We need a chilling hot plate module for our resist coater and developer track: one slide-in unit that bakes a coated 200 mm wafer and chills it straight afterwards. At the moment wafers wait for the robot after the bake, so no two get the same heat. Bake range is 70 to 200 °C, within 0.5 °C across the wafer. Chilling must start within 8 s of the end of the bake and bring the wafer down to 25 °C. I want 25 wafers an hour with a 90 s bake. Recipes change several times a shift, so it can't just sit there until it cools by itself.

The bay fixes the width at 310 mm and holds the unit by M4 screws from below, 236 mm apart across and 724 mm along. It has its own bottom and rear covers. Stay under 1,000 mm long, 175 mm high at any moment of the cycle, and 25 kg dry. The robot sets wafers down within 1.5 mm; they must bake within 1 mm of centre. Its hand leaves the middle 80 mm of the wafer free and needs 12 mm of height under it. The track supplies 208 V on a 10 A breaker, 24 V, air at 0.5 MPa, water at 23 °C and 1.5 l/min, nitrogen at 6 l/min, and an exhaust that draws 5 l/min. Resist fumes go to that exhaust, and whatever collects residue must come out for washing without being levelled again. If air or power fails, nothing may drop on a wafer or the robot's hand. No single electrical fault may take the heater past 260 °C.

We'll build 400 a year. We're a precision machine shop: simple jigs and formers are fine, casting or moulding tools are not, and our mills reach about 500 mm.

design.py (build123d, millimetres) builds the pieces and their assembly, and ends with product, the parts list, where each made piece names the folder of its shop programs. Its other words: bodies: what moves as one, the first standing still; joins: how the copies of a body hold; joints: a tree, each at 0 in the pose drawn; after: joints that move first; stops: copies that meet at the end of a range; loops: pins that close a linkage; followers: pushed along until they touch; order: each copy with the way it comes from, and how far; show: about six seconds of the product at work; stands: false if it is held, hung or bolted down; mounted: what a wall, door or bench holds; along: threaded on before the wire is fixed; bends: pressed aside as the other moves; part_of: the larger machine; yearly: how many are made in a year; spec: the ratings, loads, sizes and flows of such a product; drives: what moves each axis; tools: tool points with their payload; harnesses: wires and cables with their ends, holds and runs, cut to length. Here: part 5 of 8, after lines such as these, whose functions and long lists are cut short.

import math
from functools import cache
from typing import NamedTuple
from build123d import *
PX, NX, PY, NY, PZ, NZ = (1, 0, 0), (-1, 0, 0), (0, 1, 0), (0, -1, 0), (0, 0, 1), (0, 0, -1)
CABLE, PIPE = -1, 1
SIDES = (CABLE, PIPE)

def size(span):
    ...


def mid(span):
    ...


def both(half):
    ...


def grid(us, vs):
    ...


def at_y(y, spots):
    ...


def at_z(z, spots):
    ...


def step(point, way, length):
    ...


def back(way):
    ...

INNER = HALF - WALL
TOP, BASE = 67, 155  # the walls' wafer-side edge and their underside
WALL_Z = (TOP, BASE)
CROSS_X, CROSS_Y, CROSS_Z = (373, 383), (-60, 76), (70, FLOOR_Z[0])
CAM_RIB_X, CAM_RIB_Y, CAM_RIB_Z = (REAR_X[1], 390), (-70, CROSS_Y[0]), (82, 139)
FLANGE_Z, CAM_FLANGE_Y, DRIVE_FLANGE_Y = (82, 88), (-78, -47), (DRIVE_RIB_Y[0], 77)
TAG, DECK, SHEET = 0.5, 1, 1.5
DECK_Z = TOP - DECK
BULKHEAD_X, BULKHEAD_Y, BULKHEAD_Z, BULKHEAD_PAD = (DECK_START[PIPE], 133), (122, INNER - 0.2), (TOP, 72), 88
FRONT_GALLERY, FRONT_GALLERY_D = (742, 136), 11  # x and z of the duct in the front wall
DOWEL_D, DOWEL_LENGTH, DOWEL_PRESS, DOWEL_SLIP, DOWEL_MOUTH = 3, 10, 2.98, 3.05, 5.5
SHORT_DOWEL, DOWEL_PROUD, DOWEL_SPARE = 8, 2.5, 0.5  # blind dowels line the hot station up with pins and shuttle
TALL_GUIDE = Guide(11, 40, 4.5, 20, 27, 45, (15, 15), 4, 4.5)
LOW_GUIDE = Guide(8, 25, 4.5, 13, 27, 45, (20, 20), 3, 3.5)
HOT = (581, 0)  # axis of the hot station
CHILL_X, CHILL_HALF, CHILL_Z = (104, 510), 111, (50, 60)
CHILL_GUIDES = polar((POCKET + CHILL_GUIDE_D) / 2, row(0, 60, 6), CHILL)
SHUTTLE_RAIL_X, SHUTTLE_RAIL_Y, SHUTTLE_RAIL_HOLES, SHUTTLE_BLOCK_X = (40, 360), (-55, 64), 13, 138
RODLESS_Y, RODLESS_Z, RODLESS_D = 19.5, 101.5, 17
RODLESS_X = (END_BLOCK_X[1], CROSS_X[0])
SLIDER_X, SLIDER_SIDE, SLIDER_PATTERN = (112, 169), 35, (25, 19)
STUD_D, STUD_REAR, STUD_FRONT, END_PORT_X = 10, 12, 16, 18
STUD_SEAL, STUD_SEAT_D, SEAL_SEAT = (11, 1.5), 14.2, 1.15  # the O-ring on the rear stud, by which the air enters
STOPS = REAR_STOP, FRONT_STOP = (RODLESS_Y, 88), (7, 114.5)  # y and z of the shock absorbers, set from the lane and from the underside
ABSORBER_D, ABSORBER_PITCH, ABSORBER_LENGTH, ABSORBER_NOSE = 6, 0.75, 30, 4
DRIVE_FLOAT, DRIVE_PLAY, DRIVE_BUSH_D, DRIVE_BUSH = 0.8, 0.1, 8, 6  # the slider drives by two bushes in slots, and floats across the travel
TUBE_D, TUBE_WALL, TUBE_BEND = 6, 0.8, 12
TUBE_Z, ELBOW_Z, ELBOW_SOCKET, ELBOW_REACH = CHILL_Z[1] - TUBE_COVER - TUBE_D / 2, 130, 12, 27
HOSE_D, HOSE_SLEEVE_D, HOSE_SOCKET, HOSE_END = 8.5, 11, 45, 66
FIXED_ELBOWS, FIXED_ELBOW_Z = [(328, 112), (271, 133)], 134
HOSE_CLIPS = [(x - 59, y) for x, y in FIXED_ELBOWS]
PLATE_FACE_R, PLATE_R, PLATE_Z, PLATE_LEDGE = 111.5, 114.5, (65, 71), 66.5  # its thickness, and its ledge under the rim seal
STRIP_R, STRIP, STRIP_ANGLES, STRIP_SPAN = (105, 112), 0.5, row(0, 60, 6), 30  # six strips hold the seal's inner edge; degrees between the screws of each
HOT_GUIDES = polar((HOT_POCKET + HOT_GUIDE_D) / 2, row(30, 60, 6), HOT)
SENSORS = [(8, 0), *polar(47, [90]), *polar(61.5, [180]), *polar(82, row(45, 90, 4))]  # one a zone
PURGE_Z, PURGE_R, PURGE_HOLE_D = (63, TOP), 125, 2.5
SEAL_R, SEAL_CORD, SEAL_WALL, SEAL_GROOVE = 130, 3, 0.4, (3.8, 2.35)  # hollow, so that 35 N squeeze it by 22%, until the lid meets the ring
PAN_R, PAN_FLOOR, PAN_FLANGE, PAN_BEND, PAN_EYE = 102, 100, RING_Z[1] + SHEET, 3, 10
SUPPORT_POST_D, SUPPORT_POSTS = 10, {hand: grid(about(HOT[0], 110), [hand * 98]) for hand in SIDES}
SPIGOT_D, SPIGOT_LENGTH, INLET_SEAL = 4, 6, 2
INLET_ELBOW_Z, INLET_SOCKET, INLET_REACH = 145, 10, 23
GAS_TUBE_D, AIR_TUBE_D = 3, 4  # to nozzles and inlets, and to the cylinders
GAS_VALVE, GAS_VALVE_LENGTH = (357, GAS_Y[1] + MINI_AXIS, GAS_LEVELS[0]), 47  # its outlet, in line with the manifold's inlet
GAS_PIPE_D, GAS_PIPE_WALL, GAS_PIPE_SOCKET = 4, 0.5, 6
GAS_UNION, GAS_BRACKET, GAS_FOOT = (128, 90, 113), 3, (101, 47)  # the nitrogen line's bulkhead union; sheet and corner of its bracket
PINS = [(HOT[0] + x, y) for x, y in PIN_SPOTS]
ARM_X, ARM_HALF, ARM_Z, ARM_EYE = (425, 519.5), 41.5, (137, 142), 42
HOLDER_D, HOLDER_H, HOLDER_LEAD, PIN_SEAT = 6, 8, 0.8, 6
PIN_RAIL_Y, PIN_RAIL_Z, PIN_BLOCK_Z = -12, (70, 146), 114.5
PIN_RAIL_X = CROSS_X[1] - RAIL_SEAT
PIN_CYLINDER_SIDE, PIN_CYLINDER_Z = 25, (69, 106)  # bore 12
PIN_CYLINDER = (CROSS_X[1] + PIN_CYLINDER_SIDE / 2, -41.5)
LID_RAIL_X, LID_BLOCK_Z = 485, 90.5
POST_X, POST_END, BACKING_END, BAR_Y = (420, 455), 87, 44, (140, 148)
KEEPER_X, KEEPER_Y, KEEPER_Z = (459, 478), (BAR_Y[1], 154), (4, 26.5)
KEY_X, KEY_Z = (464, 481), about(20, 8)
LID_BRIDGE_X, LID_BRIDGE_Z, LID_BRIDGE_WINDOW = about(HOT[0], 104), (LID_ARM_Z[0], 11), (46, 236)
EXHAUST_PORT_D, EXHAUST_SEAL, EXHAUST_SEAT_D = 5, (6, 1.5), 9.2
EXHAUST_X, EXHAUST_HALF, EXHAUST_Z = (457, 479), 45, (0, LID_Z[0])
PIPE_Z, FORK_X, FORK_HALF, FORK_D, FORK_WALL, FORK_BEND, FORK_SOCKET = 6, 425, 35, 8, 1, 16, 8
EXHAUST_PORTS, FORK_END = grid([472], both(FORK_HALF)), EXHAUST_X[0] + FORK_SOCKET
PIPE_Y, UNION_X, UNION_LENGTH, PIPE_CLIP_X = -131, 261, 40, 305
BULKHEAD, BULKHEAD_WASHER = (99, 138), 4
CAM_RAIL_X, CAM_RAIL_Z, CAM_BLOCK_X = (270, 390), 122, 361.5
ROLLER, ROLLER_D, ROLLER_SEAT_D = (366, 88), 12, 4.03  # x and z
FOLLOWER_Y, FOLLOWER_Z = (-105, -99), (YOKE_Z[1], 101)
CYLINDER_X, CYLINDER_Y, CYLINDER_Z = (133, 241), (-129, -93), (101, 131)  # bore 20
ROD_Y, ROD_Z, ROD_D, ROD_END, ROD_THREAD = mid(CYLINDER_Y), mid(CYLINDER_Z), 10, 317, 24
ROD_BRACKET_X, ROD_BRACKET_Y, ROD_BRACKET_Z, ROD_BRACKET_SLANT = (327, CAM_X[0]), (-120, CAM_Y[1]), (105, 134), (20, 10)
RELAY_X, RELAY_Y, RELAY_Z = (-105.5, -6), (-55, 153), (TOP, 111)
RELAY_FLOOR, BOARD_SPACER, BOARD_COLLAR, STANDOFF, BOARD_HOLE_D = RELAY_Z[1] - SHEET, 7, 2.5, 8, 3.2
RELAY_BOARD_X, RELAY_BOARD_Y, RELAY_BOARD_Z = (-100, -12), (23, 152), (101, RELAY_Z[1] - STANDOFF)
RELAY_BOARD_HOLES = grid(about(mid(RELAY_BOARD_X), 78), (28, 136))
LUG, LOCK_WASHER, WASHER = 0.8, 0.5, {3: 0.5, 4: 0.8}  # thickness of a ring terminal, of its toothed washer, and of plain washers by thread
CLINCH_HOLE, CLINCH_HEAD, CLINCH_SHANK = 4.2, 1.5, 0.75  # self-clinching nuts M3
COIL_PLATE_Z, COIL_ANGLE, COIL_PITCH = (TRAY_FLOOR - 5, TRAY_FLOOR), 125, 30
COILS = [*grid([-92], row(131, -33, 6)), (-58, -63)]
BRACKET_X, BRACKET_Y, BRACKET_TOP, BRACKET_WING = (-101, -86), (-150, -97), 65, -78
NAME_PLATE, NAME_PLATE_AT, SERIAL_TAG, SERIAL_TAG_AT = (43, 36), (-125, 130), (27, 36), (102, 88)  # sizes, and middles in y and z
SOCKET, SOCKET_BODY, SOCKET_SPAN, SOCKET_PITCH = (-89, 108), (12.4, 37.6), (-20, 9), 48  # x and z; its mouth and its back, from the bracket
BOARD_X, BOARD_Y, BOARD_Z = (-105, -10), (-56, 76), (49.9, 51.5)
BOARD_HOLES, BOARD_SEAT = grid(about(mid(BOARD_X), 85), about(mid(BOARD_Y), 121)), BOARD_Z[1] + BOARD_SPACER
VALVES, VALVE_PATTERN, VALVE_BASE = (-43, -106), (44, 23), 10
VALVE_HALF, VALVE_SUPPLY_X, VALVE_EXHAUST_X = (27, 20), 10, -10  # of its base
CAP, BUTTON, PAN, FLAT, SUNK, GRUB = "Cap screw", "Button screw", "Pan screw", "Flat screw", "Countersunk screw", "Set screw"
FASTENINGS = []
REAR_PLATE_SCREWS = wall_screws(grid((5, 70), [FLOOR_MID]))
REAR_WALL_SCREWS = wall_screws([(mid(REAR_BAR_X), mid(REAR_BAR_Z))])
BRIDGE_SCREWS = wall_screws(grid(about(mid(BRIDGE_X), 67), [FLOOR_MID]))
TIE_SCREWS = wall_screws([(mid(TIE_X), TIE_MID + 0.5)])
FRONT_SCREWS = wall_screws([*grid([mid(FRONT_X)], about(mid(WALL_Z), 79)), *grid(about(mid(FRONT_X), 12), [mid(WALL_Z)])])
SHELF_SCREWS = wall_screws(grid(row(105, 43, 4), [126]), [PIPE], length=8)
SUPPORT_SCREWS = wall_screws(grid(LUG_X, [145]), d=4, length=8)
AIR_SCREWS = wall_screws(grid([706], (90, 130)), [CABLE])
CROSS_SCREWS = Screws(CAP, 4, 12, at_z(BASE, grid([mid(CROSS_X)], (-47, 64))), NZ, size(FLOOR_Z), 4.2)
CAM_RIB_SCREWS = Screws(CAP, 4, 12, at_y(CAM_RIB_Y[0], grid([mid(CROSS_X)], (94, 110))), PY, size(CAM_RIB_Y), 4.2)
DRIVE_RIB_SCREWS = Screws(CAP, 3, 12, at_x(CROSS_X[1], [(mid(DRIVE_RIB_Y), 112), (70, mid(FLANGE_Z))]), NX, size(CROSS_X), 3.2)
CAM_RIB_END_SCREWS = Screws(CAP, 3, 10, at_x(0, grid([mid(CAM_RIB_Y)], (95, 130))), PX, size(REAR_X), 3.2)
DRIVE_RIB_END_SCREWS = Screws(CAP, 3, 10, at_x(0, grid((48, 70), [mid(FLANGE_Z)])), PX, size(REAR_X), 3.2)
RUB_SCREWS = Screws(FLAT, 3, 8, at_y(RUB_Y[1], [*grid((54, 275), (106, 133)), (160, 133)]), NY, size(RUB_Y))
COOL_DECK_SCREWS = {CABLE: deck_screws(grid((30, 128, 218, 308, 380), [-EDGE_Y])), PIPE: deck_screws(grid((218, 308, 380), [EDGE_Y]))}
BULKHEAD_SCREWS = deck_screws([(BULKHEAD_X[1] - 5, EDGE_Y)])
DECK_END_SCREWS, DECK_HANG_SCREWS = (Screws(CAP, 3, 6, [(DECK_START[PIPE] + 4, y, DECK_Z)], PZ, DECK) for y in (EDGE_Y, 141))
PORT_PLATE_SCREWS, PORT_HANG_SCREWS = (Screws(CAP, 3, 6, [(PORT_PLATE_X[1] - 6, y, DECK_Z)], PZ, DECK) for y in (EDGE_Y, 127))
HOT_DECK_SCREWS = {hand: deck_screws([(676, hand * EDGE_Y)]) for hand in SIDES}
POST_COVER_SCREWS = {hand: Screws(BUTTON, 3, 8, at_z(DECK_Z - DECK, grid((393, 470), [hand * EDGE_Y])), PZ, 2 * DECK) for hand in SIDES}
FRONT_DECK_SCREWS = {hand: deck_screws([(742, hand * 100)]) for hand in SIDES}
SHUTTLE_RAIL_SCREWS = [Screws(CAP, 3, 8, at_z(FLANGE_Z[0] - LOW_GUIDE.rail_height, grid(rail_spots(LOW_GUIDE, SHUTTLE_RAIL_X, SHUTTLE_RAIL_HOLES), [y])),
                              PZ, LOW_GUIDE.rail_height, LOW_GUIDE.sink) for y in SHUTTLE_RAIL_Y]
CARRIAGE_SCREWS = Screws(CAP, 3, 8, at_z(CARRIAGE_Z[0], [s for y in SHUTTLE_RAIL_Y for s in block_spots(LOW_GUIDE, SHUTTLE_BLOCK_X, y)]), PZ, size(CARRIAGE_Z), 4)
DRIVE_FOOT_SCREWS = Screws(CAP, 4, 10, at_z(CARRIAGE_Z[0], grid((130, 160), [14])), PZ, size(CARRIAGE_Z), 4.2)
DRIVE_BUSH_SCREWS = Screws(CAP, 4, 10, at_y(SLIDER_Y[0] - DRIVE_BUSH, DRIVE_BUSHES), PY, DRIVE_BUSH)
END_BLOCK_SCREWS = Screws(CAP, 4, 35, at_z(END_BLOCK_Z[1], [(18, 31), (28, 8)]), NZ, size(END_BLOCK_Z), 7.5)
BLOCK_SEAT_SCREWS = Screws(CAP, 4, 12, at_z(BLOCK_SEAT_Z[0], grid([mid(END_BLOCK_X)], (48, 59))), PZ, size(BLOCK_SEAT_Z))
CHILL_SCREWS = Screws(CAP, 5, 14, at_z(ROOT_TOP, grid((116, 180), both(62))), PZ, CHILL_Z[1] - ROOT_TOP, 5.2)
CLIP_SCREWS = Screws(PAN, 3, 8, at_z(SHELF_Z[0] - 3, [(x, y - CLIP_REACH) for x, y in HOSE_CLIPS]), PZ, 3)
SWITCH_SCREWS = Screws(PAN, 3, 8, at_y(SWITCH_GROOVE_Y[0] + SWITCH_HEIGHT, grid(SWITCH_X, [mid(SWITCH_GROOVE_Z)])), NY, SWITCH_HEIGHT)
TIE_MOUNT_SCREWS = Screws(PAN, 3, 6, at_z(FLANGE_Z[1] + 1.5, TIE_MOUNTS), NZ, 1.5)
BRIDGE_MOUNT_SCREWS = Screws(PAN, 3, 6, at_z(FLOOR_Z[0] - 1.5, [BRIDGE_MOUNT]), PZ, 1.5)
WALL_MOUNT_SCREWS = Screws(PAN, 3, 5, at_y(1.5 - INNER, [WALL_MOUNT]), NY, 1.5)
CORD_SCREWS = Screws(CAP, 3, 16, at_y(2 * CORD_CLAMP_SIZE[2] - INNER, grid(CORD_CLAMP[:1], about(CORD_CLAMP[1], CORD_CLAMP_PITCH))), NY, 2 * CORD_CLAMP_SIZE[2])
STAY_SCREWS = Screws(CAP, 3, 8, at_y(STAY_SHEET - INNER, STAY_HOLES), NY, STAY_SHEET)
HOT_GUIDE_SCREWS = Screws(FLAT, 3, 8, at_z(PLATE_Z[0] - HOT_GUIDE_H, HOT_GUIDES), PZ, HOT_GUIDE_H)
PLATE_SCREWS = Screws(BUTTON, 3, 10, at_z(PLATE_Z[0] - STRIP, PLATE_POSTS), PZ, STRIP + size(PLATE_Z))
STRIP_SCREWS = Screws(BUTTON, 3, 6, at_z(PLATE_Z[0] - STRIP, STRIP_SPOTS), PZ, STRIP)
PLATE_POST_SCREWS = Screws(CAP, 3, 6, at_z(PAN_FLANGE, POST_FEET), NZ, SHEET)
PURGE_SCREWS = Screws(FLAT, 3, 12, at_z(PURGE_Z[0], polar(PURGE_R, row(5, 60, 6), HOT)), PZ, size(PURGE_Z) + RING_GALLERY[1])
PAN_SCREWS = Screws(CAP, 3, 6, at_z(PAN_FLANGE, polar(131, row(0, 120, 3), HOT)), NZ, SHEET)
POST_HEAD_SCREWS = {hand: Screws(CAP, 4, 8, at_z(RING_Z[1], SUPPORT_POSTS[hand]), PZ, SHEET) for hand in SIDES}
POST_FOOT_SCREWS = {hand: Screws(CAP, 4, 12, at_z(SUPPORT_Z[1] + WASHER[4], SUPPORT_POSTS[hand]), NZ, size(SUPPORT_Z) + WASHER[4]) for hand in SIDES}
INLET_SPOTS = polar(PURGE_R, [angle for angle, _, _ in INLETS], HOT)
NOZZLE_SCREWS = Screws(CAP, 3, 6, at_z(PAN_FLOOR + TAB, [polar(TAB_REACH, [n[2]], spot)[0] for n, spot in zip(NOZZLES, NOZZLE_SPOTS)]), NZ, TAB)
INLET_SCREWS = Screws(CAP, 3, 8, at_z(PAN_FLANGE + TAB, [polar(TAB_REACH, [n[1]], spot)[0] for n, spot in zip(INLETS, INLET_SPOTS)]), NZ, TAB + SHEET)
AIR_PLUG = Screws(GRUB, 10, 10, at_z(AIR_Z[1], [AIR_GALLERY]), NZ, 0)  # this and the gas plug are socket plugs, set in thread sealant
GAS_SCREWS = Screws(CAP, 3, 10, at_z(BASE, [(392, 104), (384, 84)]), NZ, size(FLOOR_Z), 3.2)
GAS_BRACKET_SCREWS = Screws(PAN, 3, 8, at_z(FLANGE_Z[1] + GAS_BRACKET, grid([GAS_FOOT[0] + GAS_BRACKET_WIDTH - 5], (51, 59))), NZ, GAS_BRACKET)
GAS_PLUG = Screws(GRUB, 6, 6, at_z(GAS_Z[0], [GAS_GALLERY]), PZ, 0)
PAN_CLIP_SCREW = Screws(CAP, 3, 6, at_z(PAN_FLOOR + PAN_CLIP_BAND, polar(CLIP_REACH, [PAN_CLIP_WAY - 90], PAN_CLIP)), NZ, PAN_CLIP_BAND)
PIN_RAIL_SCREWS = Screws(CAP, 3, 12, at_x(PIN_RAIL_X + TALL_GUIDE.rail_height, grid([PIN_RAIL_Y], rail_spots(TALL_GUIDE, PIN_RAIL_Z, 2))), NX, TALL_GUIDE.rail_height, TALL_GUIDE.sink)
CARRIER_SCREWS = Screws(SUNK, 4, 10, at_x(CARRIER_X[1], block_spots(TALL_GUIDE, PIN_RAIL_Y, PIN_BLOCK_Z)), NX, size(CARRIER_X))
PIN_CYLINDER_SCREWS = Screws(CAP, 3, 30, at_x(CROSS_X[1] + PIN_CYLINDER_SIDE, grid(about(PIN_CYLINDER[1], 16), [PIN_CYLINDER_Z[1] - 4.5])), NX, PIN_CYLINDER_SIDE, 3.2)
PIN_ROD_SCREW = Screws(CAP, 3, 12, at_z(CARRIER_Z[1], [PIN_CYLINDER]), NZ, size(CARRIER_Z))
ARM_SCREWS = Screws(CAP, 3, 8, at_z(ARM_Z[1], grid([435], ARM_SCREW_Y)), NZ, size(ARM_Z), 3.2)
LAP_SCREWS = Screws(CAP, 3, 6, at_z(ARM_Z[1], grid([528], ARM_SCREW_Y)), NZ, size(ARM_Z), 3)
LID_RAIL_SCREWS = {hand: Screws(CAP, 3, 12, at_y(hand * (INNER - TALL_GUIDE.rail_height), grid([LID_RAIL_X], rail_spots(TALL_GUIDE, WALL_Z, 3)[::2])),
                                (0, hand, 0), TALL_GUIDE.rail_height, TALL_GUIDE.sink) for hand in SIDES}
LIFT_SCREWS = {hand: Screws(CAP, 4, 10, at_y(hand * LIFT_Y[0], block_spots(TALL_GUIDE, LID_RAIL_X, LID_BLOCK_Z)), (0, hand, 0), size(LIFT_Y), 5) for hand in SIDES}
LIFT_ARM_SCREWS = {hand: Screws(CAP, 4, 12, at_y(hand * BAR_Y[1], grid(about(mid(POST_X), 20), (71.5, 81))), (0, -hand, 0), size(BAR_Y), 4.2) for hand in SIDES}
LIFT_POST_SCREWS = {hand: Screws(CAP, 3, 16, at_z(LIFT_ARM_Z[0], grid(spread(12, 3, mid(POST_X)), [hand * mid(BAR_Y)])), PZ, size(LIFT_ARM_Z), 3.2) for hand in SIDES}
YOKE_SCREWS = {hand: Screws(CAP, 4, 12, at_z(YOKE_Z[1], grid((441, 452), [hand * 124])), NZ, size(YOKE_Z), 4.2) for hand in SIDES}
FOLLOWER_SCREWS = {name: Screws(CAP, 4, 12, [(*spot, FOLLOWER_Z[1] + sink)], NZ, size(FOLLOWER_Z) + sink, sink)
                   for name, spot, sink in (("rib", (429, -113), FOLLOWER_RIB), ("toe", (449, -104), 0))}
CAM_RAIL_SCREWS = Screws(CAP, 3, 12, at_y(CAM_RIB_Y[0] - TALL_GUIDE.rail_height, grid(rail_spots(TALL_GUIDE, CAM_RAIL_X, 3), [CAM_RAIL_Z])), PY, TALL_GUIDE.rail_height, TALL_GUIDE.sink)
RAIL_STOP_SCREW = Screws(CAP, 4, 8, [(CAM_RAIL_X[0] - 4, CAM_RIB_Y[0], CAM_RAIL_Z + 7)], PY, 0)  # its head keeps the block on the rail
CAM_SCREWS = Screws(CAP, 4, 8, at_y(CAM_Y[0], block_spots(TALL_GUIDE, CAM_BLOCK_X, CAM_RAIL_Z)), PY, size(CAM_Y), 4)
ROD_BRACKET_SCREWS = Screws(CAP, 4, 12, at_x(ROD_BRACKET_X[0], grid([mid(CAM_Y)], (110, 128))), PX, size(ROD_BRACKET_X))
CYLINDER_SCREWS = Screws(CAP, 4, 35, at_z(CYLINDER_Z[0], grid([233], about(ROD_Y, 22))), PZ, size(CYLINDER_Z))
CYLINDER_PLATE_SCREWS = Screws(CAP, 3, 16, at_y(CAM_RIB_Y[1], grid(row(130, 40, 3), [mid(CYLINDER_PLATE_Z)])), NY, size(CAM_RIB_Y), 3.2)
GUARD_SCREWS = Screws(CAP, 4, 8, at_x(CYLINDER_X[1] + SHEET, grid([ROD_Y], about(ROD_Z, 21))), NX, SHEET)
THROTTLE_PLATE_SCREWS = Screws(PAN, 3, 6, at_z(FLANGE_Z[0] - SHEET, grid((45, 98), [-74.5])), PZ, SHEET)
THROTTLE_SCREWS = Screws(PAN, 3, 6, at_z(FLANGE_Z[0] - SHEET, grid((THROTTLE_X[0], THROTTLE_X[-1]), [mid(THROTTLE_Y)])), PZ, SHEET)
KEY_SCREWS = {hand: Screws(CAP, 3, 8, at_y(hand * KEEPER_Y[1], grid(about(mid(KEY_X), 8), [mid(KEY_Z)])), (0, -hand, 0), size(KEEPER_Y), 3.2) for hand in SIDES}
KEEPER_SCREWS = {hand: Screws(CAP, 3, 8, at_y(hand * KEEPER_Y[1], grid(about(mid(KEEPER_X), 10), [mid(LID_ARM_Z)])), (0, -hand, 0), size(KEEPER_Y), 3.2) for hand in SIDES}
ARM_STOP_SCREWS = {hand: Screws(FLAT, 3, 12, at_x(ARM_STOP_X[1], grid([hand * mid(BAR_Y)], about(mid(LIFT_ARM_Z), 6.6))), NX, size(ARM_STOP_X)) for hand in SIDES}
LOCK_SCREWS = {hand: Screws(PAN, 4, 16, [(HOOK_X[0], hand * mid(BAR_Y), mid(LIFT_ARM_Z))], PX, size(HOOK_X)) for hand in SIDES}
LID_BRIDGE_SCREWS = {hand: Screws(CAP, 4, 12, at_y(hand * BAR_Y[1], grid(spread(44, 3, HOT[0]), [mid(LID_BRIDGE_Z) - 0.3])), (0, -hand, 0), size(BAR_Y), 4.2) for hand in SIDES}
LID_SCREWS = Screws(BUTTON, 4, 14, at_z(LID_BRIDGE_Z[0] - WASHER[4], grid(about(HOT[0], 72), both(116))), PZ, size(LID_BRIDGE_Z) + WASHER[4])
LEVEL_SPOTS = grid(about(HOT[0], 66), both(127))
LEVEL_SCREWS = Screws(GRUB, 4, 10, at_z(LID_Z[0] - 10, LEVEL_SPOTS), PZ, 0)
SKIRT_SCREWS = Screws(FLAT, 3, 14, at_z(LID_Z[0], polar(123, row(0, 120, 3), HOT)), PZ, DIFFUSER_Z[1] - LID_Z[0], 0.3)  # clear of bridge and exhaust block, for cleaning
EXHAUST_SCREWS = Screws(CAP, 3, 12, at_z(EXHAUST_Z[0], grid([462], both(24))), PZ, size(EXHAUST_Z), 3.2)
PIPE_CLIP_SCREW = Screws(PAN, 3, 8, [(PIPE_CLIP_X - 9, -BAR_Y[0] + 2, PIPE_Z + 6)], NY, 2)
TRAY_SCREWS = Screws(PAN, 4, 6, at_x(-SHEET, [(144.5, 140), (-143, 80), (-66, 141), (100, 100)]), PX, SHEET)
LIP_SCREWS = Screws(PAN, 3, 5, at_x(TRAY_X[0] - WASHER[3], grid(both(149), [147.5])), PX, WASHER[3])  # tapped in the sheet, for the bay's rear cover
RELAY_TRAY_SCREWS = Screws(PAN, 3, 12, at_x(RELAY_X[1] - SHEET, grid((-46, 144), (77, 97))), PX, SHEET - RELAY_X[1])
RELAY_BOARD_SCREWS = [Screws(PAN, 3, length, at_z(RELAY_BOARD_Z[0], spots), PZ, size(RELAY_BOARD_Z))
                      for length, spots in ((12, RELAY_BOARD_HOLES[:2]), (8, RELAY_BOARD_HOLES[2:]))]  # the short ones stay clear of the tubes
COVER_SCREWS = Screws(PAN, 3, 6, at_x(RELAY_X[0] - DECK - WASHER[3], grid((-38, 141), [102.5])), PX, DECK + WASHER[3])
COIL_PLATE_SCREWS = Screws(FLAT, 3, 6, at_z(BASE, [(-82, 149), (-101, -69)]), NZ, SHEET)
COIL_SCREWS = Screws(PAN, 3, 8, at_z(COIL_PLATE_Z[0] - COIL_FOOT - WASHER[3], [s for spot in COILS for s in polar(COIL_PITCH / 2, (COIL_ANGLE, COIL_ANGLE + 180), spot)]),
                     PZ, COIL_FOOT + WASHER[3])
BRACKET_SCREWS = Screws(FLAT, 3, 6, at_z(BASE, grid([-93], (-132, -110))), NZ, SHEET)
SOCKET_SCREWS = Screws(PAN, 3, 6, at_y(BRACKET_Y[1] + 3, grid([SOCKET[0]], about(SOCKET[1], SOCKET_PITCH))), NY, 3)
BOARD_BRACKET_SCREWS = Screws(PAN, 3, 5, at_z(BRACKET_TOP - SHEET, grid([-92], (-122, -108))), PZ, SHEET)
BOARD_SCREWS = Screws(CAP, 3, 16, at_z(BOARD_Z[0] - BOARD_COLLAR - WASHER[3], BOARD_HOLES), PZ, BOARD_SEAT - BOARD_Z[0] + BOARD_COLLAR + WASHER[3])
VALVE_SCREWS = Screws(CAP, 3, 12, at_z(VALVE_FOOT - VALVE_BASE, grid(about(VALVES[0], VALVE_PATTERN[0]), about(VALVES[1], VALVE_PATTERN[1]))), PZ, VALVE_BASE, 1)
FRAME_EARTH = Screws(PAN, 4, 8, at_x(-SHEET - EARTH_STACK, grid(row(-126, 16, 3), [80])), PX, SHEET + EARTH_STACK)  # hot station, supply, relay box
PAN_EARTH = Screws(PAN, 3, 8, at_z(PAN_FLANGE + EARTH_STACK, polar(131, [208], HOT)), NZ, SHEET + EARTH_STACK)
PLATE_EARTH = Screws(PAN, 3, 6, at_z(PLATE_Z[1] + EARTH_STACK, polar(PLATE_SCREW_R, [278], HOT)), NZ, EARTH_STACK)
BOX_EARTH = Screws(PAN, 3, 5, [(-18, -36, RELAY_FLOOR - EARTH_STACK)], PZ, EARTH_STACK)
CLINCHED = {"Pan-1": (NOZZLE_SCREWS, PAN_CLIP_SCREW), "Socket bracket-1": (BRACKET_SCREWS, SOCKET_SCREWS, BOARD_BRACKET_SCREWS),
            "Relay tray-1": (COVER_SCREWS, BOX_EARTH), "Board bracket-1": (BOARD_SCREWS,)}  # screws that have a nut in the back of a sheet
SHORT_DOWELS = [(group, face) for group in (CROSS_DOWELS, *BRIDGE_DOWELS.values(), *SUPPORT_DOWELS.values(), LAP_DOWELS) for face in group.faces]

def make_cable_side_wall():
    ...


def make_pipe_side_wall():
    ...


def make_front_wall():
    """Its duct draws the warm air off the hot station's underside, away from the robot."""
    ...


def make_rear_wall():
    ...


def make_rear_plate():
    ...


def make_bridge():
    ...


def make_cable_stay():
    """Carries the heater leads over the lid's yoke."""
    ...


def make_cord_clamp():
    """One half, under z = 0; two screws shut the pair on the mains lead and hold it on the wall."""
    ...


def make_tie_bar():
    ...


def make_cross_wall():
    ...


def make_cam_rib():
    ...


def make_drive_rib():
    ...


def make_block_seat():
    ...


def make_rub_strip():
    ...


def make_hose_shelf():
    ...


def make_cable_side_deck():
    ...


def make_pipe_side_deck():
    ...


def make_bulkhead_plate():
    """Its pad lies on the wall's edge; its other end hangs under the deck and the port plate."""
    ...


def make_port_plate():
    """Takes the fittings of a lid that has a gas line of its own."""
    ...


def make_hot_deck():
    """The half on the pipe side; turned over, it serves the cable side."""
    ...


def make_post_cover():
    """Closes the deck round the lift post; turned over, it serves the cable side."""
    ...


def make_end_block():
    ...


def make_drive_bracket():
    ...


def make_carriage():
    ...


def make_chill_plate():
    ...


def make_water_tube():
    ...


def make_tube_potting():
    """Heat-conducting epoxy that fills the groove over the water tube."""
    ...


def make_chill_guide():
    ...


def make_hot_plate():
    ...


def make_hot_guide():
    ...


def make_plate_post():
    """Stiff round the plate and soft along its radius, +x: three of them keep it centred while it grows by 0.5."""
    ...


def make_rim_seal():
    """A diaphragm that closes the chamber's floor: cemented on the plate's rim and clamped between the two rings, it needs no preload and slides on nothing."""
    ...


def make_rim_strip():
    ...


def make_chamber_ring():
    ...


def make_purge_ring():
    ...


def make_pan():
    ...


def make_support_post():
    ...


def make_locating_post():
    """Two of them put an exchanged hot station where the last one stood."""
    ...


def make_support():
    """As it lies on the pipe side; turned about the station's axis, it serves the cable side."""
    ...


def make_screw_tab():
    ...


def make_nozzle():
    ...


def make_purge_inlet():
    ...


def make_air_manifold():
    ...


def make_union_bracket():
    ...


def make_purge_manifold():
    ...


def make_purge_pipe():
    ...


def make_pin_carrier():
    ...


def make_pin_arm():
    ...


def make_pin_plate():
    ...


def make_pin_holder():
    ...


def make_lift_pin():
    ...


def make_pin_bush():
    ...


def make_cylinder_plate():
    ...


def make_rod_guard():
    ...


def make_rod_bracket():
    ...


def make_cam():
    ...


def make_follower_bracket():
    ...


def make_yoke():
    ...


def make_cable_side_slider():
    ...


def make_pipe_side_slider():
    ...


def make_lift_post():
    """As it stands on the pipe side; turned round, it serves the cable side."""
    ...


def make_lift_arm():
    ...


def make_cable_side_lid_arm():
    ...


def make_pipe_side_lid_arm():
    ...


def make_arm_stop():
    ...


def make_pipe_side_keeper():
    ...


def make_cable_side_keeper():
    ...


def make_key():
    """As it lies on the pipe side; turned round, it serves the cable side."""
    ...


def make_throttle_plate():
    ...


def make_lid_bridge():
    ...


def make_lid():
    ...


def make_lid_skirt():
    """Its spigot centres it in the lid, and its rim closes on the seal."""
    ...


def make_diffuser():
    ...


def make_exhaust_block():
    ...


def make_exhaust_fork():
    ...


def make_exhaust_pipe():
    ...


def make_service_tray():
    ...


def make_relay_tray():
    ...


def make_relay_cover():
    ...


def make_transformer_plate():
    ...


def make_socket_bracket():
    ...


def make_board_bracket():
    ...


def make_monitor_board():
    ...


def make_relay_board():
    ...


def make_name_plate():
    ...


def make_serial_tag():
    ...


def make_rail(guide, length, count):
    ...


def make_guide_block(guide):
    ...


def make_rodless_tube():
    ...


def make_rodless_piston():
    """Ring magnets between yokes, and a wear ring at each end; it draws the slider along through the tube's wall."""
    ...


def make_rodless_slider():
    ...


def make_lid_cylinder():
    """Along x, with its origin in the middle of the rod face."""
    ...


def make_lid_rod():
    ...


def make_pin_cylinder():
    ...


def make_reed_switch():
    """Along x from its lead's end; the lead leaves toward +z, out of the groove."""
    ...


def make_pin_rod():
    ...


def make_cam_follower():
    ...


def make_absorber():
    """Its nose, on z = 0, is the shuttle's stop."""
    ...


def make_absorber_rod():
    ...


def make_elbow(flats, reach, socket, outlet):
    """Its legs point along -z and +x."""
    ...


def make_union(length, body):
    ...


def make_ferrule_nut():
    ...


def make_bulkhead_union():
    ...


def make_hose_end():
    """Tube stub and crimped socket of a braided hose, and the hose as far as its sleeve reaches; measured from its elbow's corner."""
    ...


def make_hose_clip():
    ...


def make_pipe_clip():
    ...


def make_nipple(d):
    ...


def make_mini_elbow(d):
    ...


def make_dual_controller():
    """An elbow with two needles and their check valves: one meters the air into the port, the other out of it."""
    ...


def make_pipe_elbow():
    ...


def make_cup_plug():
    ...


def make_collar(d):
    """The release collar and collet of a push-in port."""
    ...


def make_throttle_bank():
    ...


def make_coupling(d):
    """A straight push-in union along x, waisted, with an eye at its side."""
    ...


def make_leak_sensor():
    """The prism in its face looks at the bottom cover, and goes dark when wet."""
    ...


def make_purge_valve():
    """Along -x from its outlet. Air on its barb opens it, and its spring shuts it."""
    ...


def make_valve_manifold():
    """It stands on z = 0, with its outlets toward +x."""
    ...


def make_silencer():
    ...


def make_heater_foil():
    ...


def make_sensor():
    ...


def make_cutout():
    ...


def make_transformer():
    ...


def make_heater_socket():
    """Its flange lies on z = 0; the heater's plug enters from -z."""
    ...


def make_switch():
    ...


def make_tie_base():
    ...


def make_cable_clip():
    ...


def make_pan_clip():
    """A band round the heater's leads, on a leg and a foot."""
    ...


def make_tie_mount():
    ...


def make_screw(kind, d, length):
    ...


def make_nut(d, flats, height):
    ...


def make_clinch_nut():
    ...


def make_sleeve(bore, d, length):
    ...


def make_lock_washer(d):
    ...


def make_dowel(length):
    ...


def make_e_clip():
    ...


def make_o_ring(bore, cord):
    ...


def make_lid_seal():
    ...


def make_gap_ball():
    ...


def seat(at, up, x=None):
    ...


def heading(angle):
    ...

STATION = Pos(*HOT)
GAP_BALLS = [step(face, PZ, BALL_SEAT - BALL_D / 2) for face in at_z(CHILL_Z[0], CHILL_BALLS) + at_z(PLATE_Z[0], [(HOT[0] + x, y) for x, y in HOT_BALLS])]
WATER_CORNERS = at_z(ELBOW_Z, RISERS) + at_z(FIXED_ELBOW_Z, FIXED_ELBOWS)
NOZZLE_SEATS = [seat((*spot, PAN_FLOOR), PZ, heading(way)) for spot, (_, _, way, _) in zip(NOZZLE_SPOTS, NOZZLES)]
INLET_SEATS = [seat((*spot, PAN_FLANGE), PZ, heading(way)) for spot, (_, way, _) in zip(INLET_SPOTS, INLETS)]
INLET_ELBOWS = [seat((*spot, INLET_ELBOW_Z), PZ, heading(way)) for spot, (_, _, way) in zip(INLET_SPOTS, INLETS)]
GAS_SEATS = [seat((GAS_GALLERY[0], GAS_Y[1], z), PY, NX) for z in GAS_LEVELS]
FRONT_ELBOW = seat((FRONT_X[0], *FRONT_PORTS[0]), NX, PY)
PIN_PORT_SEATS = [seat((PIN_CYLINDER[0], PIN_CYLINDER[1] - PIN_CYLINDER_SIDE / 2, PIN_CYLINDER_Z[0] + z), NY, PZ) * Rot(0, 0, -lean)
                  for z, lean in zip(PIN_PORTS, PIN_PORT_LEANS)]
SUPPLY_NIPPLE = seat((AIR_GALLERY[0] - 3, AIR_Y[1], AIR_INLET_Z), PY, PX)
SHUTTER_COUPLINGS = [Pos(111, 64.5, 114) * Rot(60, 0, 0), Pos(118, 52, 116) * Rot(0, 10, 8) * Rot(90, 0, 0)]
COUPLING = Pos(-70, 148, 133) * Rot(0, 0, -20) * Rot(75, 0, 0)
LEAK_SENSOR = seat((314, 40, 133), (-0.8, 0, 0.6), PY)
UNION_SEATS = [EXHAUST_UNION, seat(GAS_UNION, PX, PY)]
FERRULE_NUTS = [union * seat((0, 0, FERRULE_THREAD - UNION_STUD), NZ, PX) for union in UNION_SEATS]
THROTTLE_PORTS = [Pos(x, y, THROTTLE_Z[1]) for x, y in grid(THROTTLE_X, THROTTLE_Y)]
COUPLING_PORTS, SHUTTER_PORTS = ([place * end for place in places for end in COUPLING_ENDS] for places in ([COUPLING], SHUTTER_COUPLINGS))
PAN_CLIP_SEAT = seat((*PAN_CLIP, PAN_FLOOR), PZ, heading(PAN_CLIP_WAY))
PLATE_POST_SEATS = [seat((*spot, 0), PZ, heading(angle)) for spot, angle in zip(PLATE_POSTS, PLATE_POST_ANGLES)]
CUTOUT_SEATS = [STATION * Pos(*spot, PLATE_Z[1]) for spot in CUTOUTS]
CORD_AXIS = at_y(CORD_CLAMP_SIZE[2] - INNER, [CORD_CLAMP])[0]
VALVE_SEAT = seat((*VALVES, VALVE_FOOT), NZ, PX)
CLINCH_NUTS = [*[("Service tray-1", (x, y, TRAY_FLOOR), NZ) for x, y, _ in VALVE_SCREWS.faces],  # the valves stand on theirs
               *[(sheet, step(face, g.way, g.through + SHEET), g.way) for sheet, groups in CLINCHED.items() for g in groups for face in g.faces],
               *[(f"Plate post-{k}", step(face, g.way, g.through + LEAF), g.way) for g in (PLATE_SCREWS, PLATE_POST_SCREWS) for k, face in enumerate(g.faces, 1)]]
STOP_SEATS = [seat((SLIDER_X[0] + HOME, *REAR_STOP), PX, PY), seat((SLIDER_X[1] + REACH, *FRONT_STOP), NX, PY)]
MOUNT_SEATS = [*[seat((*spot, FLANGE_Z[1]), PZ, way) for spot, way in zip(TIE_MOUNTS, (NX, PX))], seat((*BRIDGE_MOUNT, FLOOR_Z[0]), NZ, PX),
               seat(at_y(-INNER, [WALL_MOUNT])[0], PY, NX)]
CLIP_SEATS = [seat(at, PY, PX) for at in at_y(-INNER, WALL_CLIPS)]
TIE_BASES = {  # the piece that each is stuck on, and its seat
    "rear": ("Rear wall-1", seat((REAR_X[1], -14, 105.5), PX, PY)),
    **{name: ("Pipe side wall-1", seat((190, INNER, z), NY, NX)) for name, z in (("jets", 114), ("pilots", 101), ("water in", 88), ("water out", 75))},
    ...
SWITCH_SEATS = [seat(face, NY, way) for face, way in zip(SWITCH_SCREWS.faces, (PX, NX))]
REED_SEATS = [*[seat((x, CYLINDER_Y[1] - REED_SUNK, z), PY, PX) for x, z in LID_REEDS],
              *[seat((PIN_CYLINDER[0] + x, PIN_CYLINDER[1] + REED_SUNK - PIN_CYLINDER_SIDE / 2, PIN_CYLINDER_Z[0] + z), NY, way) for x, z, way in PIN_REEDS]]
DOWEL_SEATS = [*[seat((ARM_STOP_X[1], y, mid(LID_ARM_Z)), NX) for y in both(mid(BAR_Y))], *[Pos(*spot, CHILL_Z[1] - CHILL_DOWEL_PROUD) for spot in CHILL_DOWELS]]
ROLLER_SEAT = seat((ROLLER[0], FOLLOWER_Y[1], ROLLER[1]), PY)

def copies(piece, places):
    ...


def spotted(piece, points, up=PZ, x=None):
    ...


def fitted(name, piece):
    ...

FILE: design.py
def screws(kind, d, length):
    groups = [group for group in FASTENINGS if (group.kind, group.d, group.length) == (kind, d, length)]
    return copies(make_screw(kind, d, length), [seat(step(face, g.way, g.sink), back(g.way)) for g in groups for face in g.faces])


def under(piece, *groups, depth=0):
    """Washers or spacers on the screws of these groups."""
    return copies(piece, [seat(step(face, g.way, depth), g.way) for g in groups for face in g.faces])


if __name__ == "__main__":
    assembly = Compound(children=[
        Pos() * make_cable_side_wall(),  # Cable side wall-1
        Pos() * make_pipe_side_wall(),  # Pipe side wall-1
        Pos() * make_front_wall(),  # Front wall-1
        Pos() * make_rear_wall(),  # Rear wall-1
        Pos() * make_rear_plate(),  # Rear plate-1
        Pos() * make_bridge(),  # Bridge-1
        Pos() * make_tie_bar(),  # Tie bar-1
        Pos() * make_cross_wall(),  # Cross wall-1
        Pos() * make_cam_rib(),  # Cam rib-1
        Pos() * make_drive_rib(),  # Drive rib-1
        Pos() * make_block_seat(),  # Block seat-1
        Pos() * make_rub_strip(),  # Rub strip-1
        Pos() * make_hose_shelf(),  # Hose shelf-1
        Pos() * make_cable_stay(),  # Cable stay-1
        Pos() * make_cable_side_deck(),  # Cable side deck-1
        Pos() * make_pipe_side_deck(),  # Pipe side deck-1
        Pos() * make_bulkhead_plate(),  # Bulkhead plate-1
        Pos() * make_port_plate(),  # Port plate-1
        *copies(make_hot_deck(), [Pos(0, 0, DECK_Z + TOP) * Rot(180, 0, 0), Pos()]),  # Hot deck
        *copies(make_post_cover(), [Pos(0, 0, 2 * DECK_Z - DECK) * Rot(180, 0, 0), Pos()]),  # Post cover
        FRONT_ELBOW * make_mini_elbow(TUBE_D),  # Suction elbow-1
        *copies(make_cup_plug(), [seat(at_y(hand * (INNER - 0.5), [FRONT_GALLERY])[0], (0, -hand, 0)) for hand in SIDES]),  # Cup plug

        *spotted(make_rail(LOW_GUIDE, size(SHUTTLE_RAIL_X), SHUTTLE_RAIL_HOLES), at_z(FLANGE_Z[0], grid([mid(SHUTTLE_RAIL_X)], SHUTTLE_RAIL_Y)), NZ, PX),  # Shuttle rail
        *spotted(make_guide_block(LOW_GUIDE), at_z(FLANGE_Z[0], grid([SHUTTLE_BLOCK_X], SHUTTLE_RAIL_Y)), NZ, PX),  # Shuttle guide block
        seat((RODLESS_X[0], RODLESS_Y, RODLESS_Z), PX) * make_rodless_tube(),  # Rodless cylinder tube-1
        Pos(mid(SLIDER_X), RODLESS_Y, RODLESS_Z) * make_rodless_slider(),  # Rodless cylinder slider-1
        seat((mid(SLIDER_X), RODLESS_Y, RODLESS_Z), PX) * make_rodless_piston(),  # Rodless cylinder piston-1
        Pos() * make_end_block(),  # End block-1
        seat((RODLESS_X[0] - SEAL_SEAT / 2, RODLESS_Y, RODLESS_Z), PX) * make_o_ring(*STUD_SEAL),  # Stud seal-1
        *copies(make_absorber(), STOP_SEATS),  # Shock absorber
        *copies(make_absorber_rod(), STOP_SEATS),  # Shock absorber rod
        Pos() * make_drive_bracket(),  # Drive bracket-1
        *under(make_sleeve(4.2, DRIVE_BUSH_D, DRIVE_BUSH), DRIVE_BUSH_SCREWS),  # Drive bush
        Pos() * make_carriage(),  # Carriage-1
        Pos() * make_chill_plate(),  # Chill plate-1
        Pos() * make_water_tube(),  # Water tube-1
        Pos() * make_tube_potting(),  # Tube potting-1
        *spotted(make_chill_guide(), at_z(CHILL_Z[0], CHILL_GUIDES), NZ),  # Chill guide
        *spotted(make_gap_ball(), GAP_BALLS),  # Gap ball
        *spotted(make_elbow(14, ELBOW_REACH, ELBOW_SOCKET, TUBE_D), WATER_CORNERS, PZ, NX),  # Water elbow
        *spotted(make_hose_end(), WATER_CORNERS, NX),  # Hose end
        *spotted(make_sleeve(HOSE_D, HOSE_SLEEVE_D, HOSE_END - HOSE_SOCKET), [step(corner, NX, HOSE_SOCKET) for corner in WATER_CORNERS], NX),  # Hose sleeve
        *spotted(make_hose_clip(), at_z(FIXED_ELBOW_Z, HOSE_CLIPS), PZ, PX),  # Hose clip
        *copies(make_switch(), SWITCH_SEATS),  # Shuttle switch
        *copies(make_tie_mount(), MOUNT_SEATS),  # Tie mount
        *copies(make_tie_base(), [place for _, place in TIE_BASES.values()]),  # Tie base
        *copies(make_cable_clip(), CLIP_SEATS),  # Cable clip
        *copies(make_cord_clamp(), [seat(CORD_AXIS, way, PX) for way in (PY, NY)]),  # Cord clamp

        STATION * make_hot_plate(),  # Hot plate-1
        *spotted(make_hot_guide(), at_z(PLATE_Z[0], HOT_GUIDES), NZ),  # Hot guide
        Pos(*HOT, PLATE_Z[1]) * make_heater_foil(),  # Heater foil-1
        *copies(make_sensor(), [STATION * Pos(*spot, PLATE_Z[1]) for spot in SENSORS]),  # Zone sensor
        *copies(make_cutout(), CUTOUT_SEATS),  # Thermal cutout
        *copies(make_plate_post(), PLATE_POST_SEATS),  # Plate post
        STATION * make_chamber_ring(),  # Chamber ring-1
        STATION * make_rim_seal(),  # Rim seal-1
        *copies(make_rim_strip(), [Pos(*HOT, PLATE_Z[0] - STRIP) * Rot(0, 0, angle) for angle in STRIP_ANGLES]),  # Rim strip
        STATION * make_purge_ring(),  # Purge ring-1
        Pos(*HOT, PURGE_Z[0] + SEAL_GROOVE[1] - SEAL_CORD / 2) * make_lid_seal(),  # Lid seal-1
        STATION * make_pan(),  # Pan-1
        PAN_CLIP_SEAT * make_pan_clip(),  # Pan clip-1
        *spotted(make_support_post(), at_z(PAN_FLANGE, SUPPORT_POSTS[PIPE])),  # Support post
        *spotted(make_locating_post(), at_z(PAN_FLANGE, SUPPORT_POSTS[CABLE])),  # Locating post
        *copies(make_support(), [STATION * Rot(0, 0, 180), STATION]),  # Support
        *copies(make_nozzle(), NOZZLE_SEATS),  # Nozzle
        *copies(make_purge_inlet(), INLET_SEATS),  # Purge inlet
        *copies(make_screw_tab(), NOZZLE_SEATS + INLET_SEATS),  # Screw tab
        *spotted(make_o_ring(SPIGOT_D, INLET_SEAL), at_z(PAN_FLANGE - SHEET / 2, INLET_SPOTS)),  # Inlet seal
        *copies(make_elbow(12, INLET_REACH, INLET_SOCKET, GAS_TUBE_D), INLET_ELBOWS),  # Purge elbow
        Pos() * make_air_manifold(),  # Air manifold-1
        Pos() * make_purge_manifold(),  # Purge manifold-1
        Pos(GAS_VALVE) * make_purge_valve(),  # Purge valve-1
        seat(step(GAS_VALVE, NX, GAS_PIPE_SOCKET), PX) * make_purge_pipe(),  # Purge pipe-1
        GAS_SEATS[0] * make_pipe_elbow(),  # Pipe elbow-1
        *fitted("Gas elbow", make_mini_elbow(GAS_TUBE_D)),  # Gas elbow
        *fitted("Mini elbow", make_mini_elbow(AIR_TUBE_D)),  # Mini elbow
        *fitted("Gas nipple", make_nipple(GAS_TUBE_D)),  # Gas nipple
        *fitted("Nipple", make_nipple(AIR_TUBE_D)),  # Nipple
        SUPPLY_NIPPLE * make_nipple(TUBE_D),  # Supply nipple-1

        seat((PIN_RAIL_X, PIN_RAIL_Y, mid(PIN_RAIL_Z)), PX, PZ) * make_rail(TALL_GUIDE, size(PIN_RAIL_Z), 2),  # Pin rail-1
        seat((PIN_RAIL_X, PIN_RAIL_Y, PIN_BLOCK_Z), PX, PZ) * make_guide_block(TALL_GUIDE),  # Pin guide block-1
        Pos(*PIN_CYLINDER, PIN_CYLINDER_Z[0]) * make_pin_cylinder(),  # Pin cylinder-1
        Pos(*PIN_CYLINDER, PIN_CYLINDER_Z[0]) * make_pin_rod(),  # Pin cylinder rod-1
        *copies(make_dual_controller(), PIN_PORT_SEATS),  # Dual speed controller
        Pos() * make_pin_carrier(),  # Pin carrier-1
        Pos() * make_pin_arm(),  # Pin arm-1
        STATION * make_pin_plate(),  # Pin plate-1
        *spotted(make_pin_holder(), at_z(ARM_Z[0], PINS), NZ),  # Pin holder
        *spotted(make_lift_pin(), at_z(ARM_Z[0] - HOLDER_H + PIN_SEAT, PINS), NZ),  # Lift pin
        *spotted(make_pin_bush(), at_z(PAN_FLOOR, PINS)),  # Pin bush
        *spotted(make_e_clip(), at_z(PAN_FLOOR - SHEET, PINS), NZ, PX),  # E-clip

        Pos() * make_cylinder_plate(),  # Cylinder plate-1
        Pos(CYLINDER_X[1], ROD_Y, ROD_Z) * make_lid_cylinder(),  # Lid cylinder-1
        Pos(CYLINDER_X[1], ROD_Y, ROD_Z) * make_lid_rod(),  # Lid cylinder rod-1
        *copies(make_reed_switch(), REED_SEATS),  # Reed switch
        Pos() * make_rod_guard(),  # Rod guard-1
        Pos() * make_rod_bracket(),  # Rod bracket-1

        seat((mid(CAM_RAIL_X), CAM_RIB_Y[0], CAM_RAIL_Z), NY, PX) * make_rail(TALL_GUIDE, size(CAM_RAIL_X), 3),  # Cam rail-1
        seat((CAM_BLOCK_X, CAM_RIB_Y[0], CAM_RAIL_Z), NY, PX) * make_guide_block(TALL_GUIDE),  # Cam guide block-1
        Pos() * make_cam(),  # Cam-1
        ROLLER_SEAT * make_cam_follower(),  # Cam follower-1
        Pos() * make_follower_bracket(),  # Follower bracket-1
        Pos() * make_yoke(),  # Yoke-1
        *copies(make_rail(TALL_GUIDE, size(WALL_Z), 3), [seat((LID_RAIL_X, hand * INNER, mid(WALL_Z)), (0, -hand, 0), PZ) for hand in SIDES]),  # Lid rail
        *copies(make_guide_block(TALL_GUIDE), [seat((LID_RAIL_X, hand * INNER, LID_BLOCK_Z), (0, -hand, 0), PZ) for hand in SIDES]),  # Lid guide block
        Pos() * make_cable_side_slider(),  # Cable side slider-1
        Pos() * make_pipe_side_slider(),  # Pipe side slider-1
        *copies(make_lift_post(), [seat((mid(POST_X), hand * mid(BAR_Y), 0), PZ, (hand, 0, 0)) for hand in SIDES]),  # Lift post
        *copies(make_lift_arm(), [Pos(0, y) for y in both(mid(BAR_Y))]),  # Lift arm
        Pos() * make_cable_side_lid_arm(),  # Cable side lid arm-1
        Pos() * make_pipe_side_lid_arm(),  # Pipe side lid arm-1
        *copies(make_arm_stop(), [Pos(0, y) for y in both(mid(BAR_Y))]),  # Arm stop
        *copies(make_dowel(DOWEL_LENGTH), DOWEL_SEATS),  # Dowel
        *copies(make_dowel(SHORT_DOWEL), [seat(step(face, group.way, DOWEL_PROUD), back(group.way)) for group, face in SHORT_DOWELS]),  # Short dowel
        Pos() * make_cable_side_keeper(),  # Cable side keeper-1
        Pos() * make_pipe_side_keeper(),  # Pipe side keeper-1
        *copies(make_key(), [seat((mid(KEY_X), hand * mid(KEEPER_Y), 0), PZ, (hand, 0, 0)) for hand in SIDES]),  # Key
        STATION * make_lid_bridge(),  # Lid bridge-1
        STATION * make_lid(),  # Lid-1
        STATION * make_lid_skirt(),  # Lid skirt-1
        STATION * make_diffuser(),  # Diffuser-1
        Pos() * make_exhaust_block(),  # Exhaust block-1
        *spotted(make_o_ring(*EXHAUST_SEAL), at_z(EXHAUST_Z[1] - SEAL_SEAT / 2, EXHAUST_PORTS)),  # Exhaust seal
        Pos() * make_exhaust_fork(),  # Exhaust fork-1
        Pos() * make_exhaust_pipe(),  # Exhaust pipe-1
        Pos(PIPE_CLIP_X, PIPE_Y, PIPE_Z) * make_pipe_clip(),  # Pipe clip-1
        seat((UNION_X, PIPE_Y, PIPE_Z), PX, PY) * make_union(UNION_LENGTH, 7),  # Exhaust union-1
        *copies(make_bulkhead_union(), UNION_SEATS),  # Bulkhead union
        seat((*BULKHEAD, DECK_Z), NZ) * make_sleeve(STUD_D + 0.2, 13, BULKHEAD_WASHER),  # Bulkhead washer-1

        Pos() * make_throttle_plate(),  # Throttle plate-1
        Pos() * make_throttle_bank(),  # Speed controller bank-1
        *copies(make_coupling(AIR_TUBE_D), SHUTTER_COUPLINGS),  # Shutter coupling
        *copies(make_collar(AIR_TUBE_D), THROTTLE_PORTS + SHUTTER_PORTS),  # Push-in collet
        COUPLING * make_coupling(TUBE_D),  # Tube coupling-1
        *copies(make_collar(TUBE_D), COUPLING_PORTS),  # Coupling collet
        Pos() * make_union_bracket(),  # Union bracket-1
        *copies(make_ferrule_nut(), FERRULE_NUTS),  # Ferrule nut
        LEAK_SENSOR * make_leak_sensor(),  # Leak sensor-1

        Pos() * make_service_tray(),  # Service tray-1
        VALVE_SEAT * make_valve_manifold(),  # Valve manifold-1
        VALVE_SEAT * seat((VALVE_EXHAUST_X, VALVE_HALF[1], VALVE_BASE / 2), PY, PX) * make_silencer(),  # Silencer-1
        Pos() * make_transformer_plate(),  # Transformer plate-1
        *spotted(make_transformer(), at_z(COIL_PLATE_Z[0], COILS), NZ, heading(COIL_ANGLE)),  # Current transformer
        Pos() * make_socket_bracket(),  # Socket bracket-1
        seat((SOCKET[0], BRACKET_Y[1], SOCKET[1]), PY, PZ) * make_heater_socket(),  # Heater socket-1
        seat((BRACKET_X[0], *NAME_PLATE_AT), NX, PY) * make_name_plate(),  # Name plate-1
        Pos() * make_relay_tray(),  # Relay tray-1
        *under(make_sleeve(3.2, 6, -RELAY_X[1] - SHEET), RELAY_TRAY_SCREWS, depth=SHEET),  # Tray spacer
        *spotted(make_sleeve(3, CLINCH_HOLE, STANDOFF), at_z(RELAY_Z[1], RELAY_BOARD_HOLES), NZ),  # Standoff
        seat((mid(RELAY_BOARD_X), mid(RELAY_BOARD_Y), RELAY_BOARD_Z[1]), NZ, PX) * make_relay_board(),  # Relay board-1
        Pos() * make_relay_cover(),  # Relay cover-1
        seat((RELAY_X[0] - DECK, *SERIAL_TAG_AT), NX, NY) * make_serial_tag(),  # Serial tag-1
        Pos() * make_board_bracket(),  # Board bracket-1
        *spotted(make_sleeve(BOARD_HOLE_D, 7, BOARD_SPACER), at_z(BOARD_Z[1], BOARD_HOLES)),  # Board spacer
        *under(make_sleeve(BOARD_HOLE_D, 7, BOARD_COLLAR), BOARD_SCREWS, depth=WASHER[3]),  # Board collar
        seat((mid(BOARD_X), mid(BOARD_Y), BOARD_Z[1]), NZ, PX) * make_monitor_board(),  # Monitor board-1

        *copies(make_nut(10, 16, 5), [seat((CROSS_X[1], RODLESS_Y, RODLESS_Z), PX, PY), seat((*BULKHEAD, BULKHEAD_Z[1]), PZ, PX), seat(step(GAS_UNION, NX, GAS_BRACKET), NX, PY)]),  # Thin nut M10
        *copies(make_nut(6, 10, 5.2), [seat((x, ROD_Y, ROD_Z), way) for x, way in zip(ROD_BRACKET_X, (NX, PX))]),  # Nut M6
        *copies(make_nut(ABSORBER_D, 8, 2), [seat((x, *spot), way, PY) for x, spot, way in zip(RODLESS_X, STOPS, (PX, NX))]),  # Absorber nut
        seat((ROLLER[0], FOLLOWER_Y[0], ROLLER[1]), NY) * make_nut(4, 7, 3.2),  # Nut M4-1
        *spotted(make_nut(4, 7, 2), at_z(LID_BRIDGE_Z[0], LEVEL_SPOTS), NZ, PX),  # Thin nut M4
        *copies(make_clinch_nut(), [seat(at, way) for _, at, way in CLINCH_NUTS]),  # Clinch nut
        *under(make_sleeve(4.3, 9, WASHER[4]), *POST_FOOT_SCREWS.values(), LID_SCREWS),  # Washer M4
        *under(make_sleeve(3.2, 7, WASHER[3]), LIP_SCREWS, BOARD_SCREWS, COVER_SCREWS, COIL_SCREWS),  # Washer M3
        *under(make_lock_washer(4), FRAME_EARTH),  # Lock washer M4
        *under(make_lock_washer(3), PLATE_EARTH, PAN_EARTH, BOX_EARTH),  # Lock washer M3
        *screws(BUTTON, 3, 6),  # Button screw M3x6
        *screws(BUTTON, 3, 8),  # Button screw M3x8
        *screws(BUTTON, 3, 10),  # Button screw M3x10
        *screws(BUTTON, 4, 14),  # Button screw M4x14
        *screws(CAP, 3, 6),  # Cap screw M3x6
        *screws(CAP, 3, 8),  # Cap screw M3x8
        *screws(CAP, 3, 10),  # Cap screw M3x10
        *screws(CAP, 3, 12),  # Cap screw M3x12
        *screws(CAP, 3, 16),  # Cap screw M3x16
        *screws(CAP, 3, 30),  # Cap screw M3x30
        *screws(CAP, 4, 8),  # Cap screw M4x8
        *screws(CAP, 4, 10),  # Cap screw M4x10
        *screws(CAP, 4, 12),  # Cap screw M4x12
        *screws(CAP, 4, 35),  # Cap screw M4x35
        *screws(CAP, 5, 14),  # Cap screw M5x14
        *screws(SUNK, 4, 10),  # Countersunk screw M4x10
        *screws(FLAT, 3, 6),  # Flat screw M3x6
        *screws(FLAT, 3, 8),  # Flat screw M3x8
        *screws(FLAT, 3, 12),  # Flat screw M3x12
        *screws(FLAT, 3, 14),  # Flat screw M3x14
        *screws(PAN, 3, 5),  # Pan screw M3x5
        *screws(PAN, 3, 6),  # Pan screw M3x6
        *screws(PAN, 3, 8),  # Pan screw M3x8
        *screws(PAN, 3, 12),  # Pan screw M3x12
        *screws(PAN, 4, 6),  # Pan screw M4x6
        *screws(PAN, 4, 8),  # Pan screw M4x8
        *screws(PAN, 4, 16),  # Pan screw M4x16
        *screws(GRUB, 4, 10),  # Set screw M4x10
        *screws(GRUB, 6, 6),  # Set screw M6x6
        *screws(GRUB, 10, 10),  # Set screw M10x10
    ])
